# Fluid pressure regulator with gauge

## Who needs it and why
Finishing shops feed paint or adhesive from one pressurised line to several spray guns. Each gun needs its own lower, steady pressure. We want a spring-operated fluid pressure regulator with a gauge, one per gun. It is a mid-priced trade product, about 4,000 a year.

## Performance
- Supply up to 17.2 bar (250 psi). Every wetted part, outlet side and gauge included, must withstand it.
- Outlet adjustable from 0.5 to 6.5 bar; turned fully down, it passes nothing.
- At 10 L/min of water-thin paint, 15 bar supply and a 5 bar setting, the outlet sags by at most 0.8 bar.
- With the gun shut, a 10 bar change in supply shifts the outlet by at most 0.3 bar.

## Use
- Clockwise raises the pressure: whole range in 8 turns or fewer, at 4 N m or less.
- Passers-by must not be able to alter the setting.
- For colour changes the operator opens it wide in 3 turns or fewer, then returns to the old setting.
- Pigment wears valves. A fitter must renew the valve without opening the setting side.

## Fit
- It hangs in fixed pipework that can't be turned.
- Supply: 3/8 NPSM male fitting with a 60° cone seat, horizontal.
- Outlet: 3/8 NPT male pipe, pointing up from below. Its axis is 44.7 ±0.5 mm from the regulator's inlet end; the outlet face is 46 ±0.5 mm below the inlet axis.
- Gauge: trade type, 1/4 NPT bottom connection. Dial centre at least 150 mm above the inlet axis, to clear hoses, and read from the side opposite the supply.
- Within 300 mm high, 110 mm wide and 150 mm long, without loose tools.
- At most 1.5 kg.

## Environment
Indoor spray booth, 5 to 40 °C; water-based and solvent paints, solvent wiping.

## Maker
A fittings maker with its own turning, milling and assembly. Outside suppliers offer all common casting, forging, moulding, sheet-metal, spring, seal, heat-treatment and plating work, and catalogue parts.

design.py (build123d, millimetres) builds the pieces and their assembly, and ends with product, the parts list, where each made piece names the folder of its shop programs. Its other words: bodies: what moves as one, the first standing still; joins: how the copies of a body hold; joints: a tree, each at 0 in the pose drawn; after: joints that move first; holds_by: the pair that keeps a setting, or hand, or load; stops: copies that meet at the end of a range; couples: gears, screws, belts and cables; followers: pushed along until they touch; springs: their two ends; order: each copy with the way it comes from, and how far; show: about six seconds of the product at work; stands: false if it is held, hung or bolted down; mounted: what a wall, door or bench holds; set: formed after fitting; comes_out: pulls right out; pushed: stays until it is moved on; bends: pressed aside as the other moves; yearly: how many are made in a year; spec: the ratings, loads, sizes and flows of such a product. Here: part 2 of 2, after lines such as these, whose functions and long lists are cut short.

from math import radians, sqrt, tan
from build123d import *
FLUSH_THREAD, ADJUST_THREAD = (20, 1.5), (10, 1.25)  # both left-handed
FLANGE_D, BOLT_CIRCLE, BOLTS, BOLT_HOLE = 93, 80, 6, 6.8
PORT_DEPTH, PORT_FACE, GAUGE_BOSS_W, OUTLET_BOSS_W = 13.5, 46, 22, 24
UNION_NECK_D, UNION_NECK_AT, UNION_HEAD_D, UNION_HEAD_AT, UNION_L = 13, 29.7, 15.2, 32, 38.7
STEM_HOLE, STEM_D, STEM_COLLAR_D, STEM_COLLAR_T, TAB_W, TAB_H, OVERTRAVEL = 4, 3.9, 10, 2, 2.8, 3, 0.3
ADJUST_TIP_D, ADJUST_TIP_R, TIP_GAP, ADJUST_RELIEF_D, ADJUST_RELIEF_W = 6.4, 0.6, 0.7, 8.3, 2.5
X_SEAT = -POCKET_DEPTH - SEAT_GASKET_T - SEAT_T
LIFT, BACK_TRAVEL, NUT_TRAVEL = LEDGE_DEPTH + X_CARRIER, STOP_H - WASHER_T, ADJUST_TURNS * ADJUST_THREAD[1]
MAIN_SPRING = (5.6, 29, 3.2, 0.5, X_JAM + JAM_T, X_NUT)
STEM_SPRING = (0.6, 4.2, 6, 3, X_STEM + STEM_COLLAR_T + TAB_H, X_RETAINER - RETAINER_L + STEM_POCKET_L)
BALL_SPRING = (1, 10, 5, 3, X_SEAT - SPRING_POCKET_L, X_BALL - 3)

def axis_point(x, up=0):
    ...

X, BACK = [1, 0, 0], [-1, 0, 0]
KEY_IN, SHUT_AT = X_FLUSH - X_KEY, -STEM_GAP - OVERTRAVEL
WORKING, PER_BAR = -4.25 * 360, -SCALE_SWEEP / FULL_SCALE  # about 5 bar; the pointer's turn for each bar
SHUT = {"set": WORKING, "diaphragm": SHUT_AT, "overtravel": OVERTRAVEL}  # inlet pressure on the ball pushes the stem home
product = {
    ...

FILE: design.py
    "stops": [  # in flushing, the adjusting screw meets the retaining screw earlier, and pushes it along until the stem housing lands on its ledge
        {"joint": "diaphragm", "at": -LIFT, "between": ["Stem housing-1", "Housing-1"]},
        {"joint": "diaphragm", "at": BACK_TRAVEL, "between": ["Diaphragm washer-1", "Cap-1"]},
        {"joint": "overtravel", "at": 0, "between": ["Stem-1", "Stem housing-1"]},
        {"joint": "overtravel", "at": OVERTRAVEL, "between": ["Stem-1", "Retaining screw-1"]},
        {"joint": "flush", "at": 0, "between": ["Flush screw-1", "Cap-1"]},
        {"joint": "thrust", "at": -TIP_GAP - LIFT, "between": ["Adjusting screw-1", "Retaining screw-1"]},
        {"joint": "nut", "at": 0, "between": ["Adjusting nut-1", "Adjusting screw-1"]},
        {"joint": "nut", "at": -NUT_TRAVEL, "between": ["Adjusting nut-1", "Stop nut-1"]},
        {"joint": "key", "at": KEY_IN, "between": ["Key body-1", "Thrust washer-1"]},
    ],
    "couples": [{"follows": "nut", "drive": "set", "ratio": ADJUST_THREAD[1] / 360, "left": True, "between": ["Adjusting nut-1", "Adjusting screw-1"]}],
    # the diaphragm floats between main spring and outlet pressure; the adjusting screw's tip pushes it only in flushing
    "followers": [{"joint": "diaphragm", "between": ["Retaining screw-1", "Adjusting screw-1"], "pushed": True},
                  {"joint": "valve", "between": ["Ball-1", "Stem-1", "Seat-1"], "toward": 1},
                  {"joint": "thrust", "between": ["Thrust washer-1", "Flush screw-1"], "toward": 1}],
    # the diaphragm is drawn flat; its centre is clamped to the carrier, and its free ring flexes
    "bends": [["Diaphragm-1", "Diaphragm washer-1"], ["Diaphragm-1", "Fibre gasket-1"]],
    "springs": [{"copy": copy, "from": [a, axis_point(size[4])], "to": [b, axis_point(size[5])]} for copy, size, a, b in [
        ("Main spring-1", MAIN_SPRING, "carrier", "nut"), ("Stem spring-1", STEM_SPRING, "stem", "carrier"), ("Ball spring-1", BALL_SPRING, "frame", "ball")]],
    "order": [
        {"put": ["Housing-1"]},
        {"group": "diaphragm", "steps": [{"put": ["Stem housing-1"]}, *[{"put": [name + "-1"], "from": X, "travel": 30} for name in [
            "Fibre gasket", "Diaphragm", "Diaphragm washer", "Jam nut", "Stem", "Stem spring", "Retainer gasket", "Retaining screw"]]]},
        {"put": ["@diaphragm"], "from": X, "travel": 30},
        {"put": ["Main spring-1"], "from": X, "travel": 30},
        {"group": "adjuster", "steps": [{"put": ["Adjusting screw-1"]}, {"put": ["Adjusting nut-1"], "from": BACK, "travel": 45},
                                        {"put": ["Stop nut-1"], "from": BACK, "travel": 20}, {"put": ["Thrust washer-1"], "from": X, "travel": 15}]},
        {"put": ["@adjuster"], "from": X, "travel": 45},
        {"group": "cap", "steps": [{"put": ["Cap-1"]}, {"put": ["Flush screw-1"], "from": BACK, "travel": 70}]},
        {"put": ["@cap"], "from": X, "travel": 70},
        {"put": [f"Cap screw-{k + 1}" for k in range(BOLTS)], "from": BACK, "travel": 30},
        *[{"put": [name + "-1"], "from": BACK, "travel": 30} for name in ["Seat gasket", "Seat", "Ball", "Ball spring"]],
        {"group": "union", "steps": [{"put": ["Union body-1"]}, {"put": ["Swivel nut-1"], "from": BACK, "travel": 20}, {"put": ["O-ring-1"], "from": X, "travel": 10}]},
        {"put": ["@union"], "from": BACK, "travel": 30},
        {"put": ["Riser-1"], "from": [0, 0, 1], "travel": 20},
        {"put": ["Gauge case-1", "Gauge dial-1", "Gauge window-1", "Gauge pointer-1"], "from": [0, 0, 1], "travel": 20},
        {"group": "key", "steps": [{"put": ["Key body-1"]}, {"put": ["Key bar-1"], "from": [0, 0, 1], "travel": 50}]},
        {"put": ["@key"], "from": X, "travel": 20},
    ],
    "show": [
        {"move": {"key": KEY_IN}, "seconds": 1},  # the key goes in and winds the pressure up
        {"move": {**SHUT, "pointer": 5 * PER_BAR}, "seconds": 3},
        {"move": {"key": 0}, "seconds": 1},
        {"move": {"diaphragm": -LIFT, "pointer": 3.5 * PER_BAR}, "seconds": 0.6},  # the gun opens wide
        {"move": {"diaphragm": SHUT_AT, "pointer": 5 * PER_BAR}, "seconds": 0.6},  # the gun shuts
    ],

    "spec": {
        "size": [None, FLANGE_D, 260],
        "mates": [["Housing-1", "3/8 NPT"], ["Housing-1", "1/4 NPT"], ["Riser-1", "1/4 NPT"], ["Swivel nut-1", "3/8 NPSM"]],
        "work": [{"drive": "set", "by": "hand", "out": "nut", "travel": NUT_TRAVEL, "newtons": 1950}],
        "loads": [*[{"in": name + "-1", "bar": 17.2} for name in ["Union body", "Housing", "Riser", "Gauge case"]],  # flushing holds the valve open
                  {"joint": "set", "newton_metres": 8}],
        "flows": [{"of": "water-based paint", "bar": 17.2, "in": axis_point(X_SEAT - UNION_L + 1), "out": axis_point(-PORT_DEPTH, 2 - PORT_FACE),
                   "open": {**SHUT, "diaphragm": -LIFT}, "shut": SHUT, "bore": 4.4}],
    },
    "stands": False, "mounted": ["Housing-1"],  # it hangs in the pipework by its outlet and its swivel nut
}
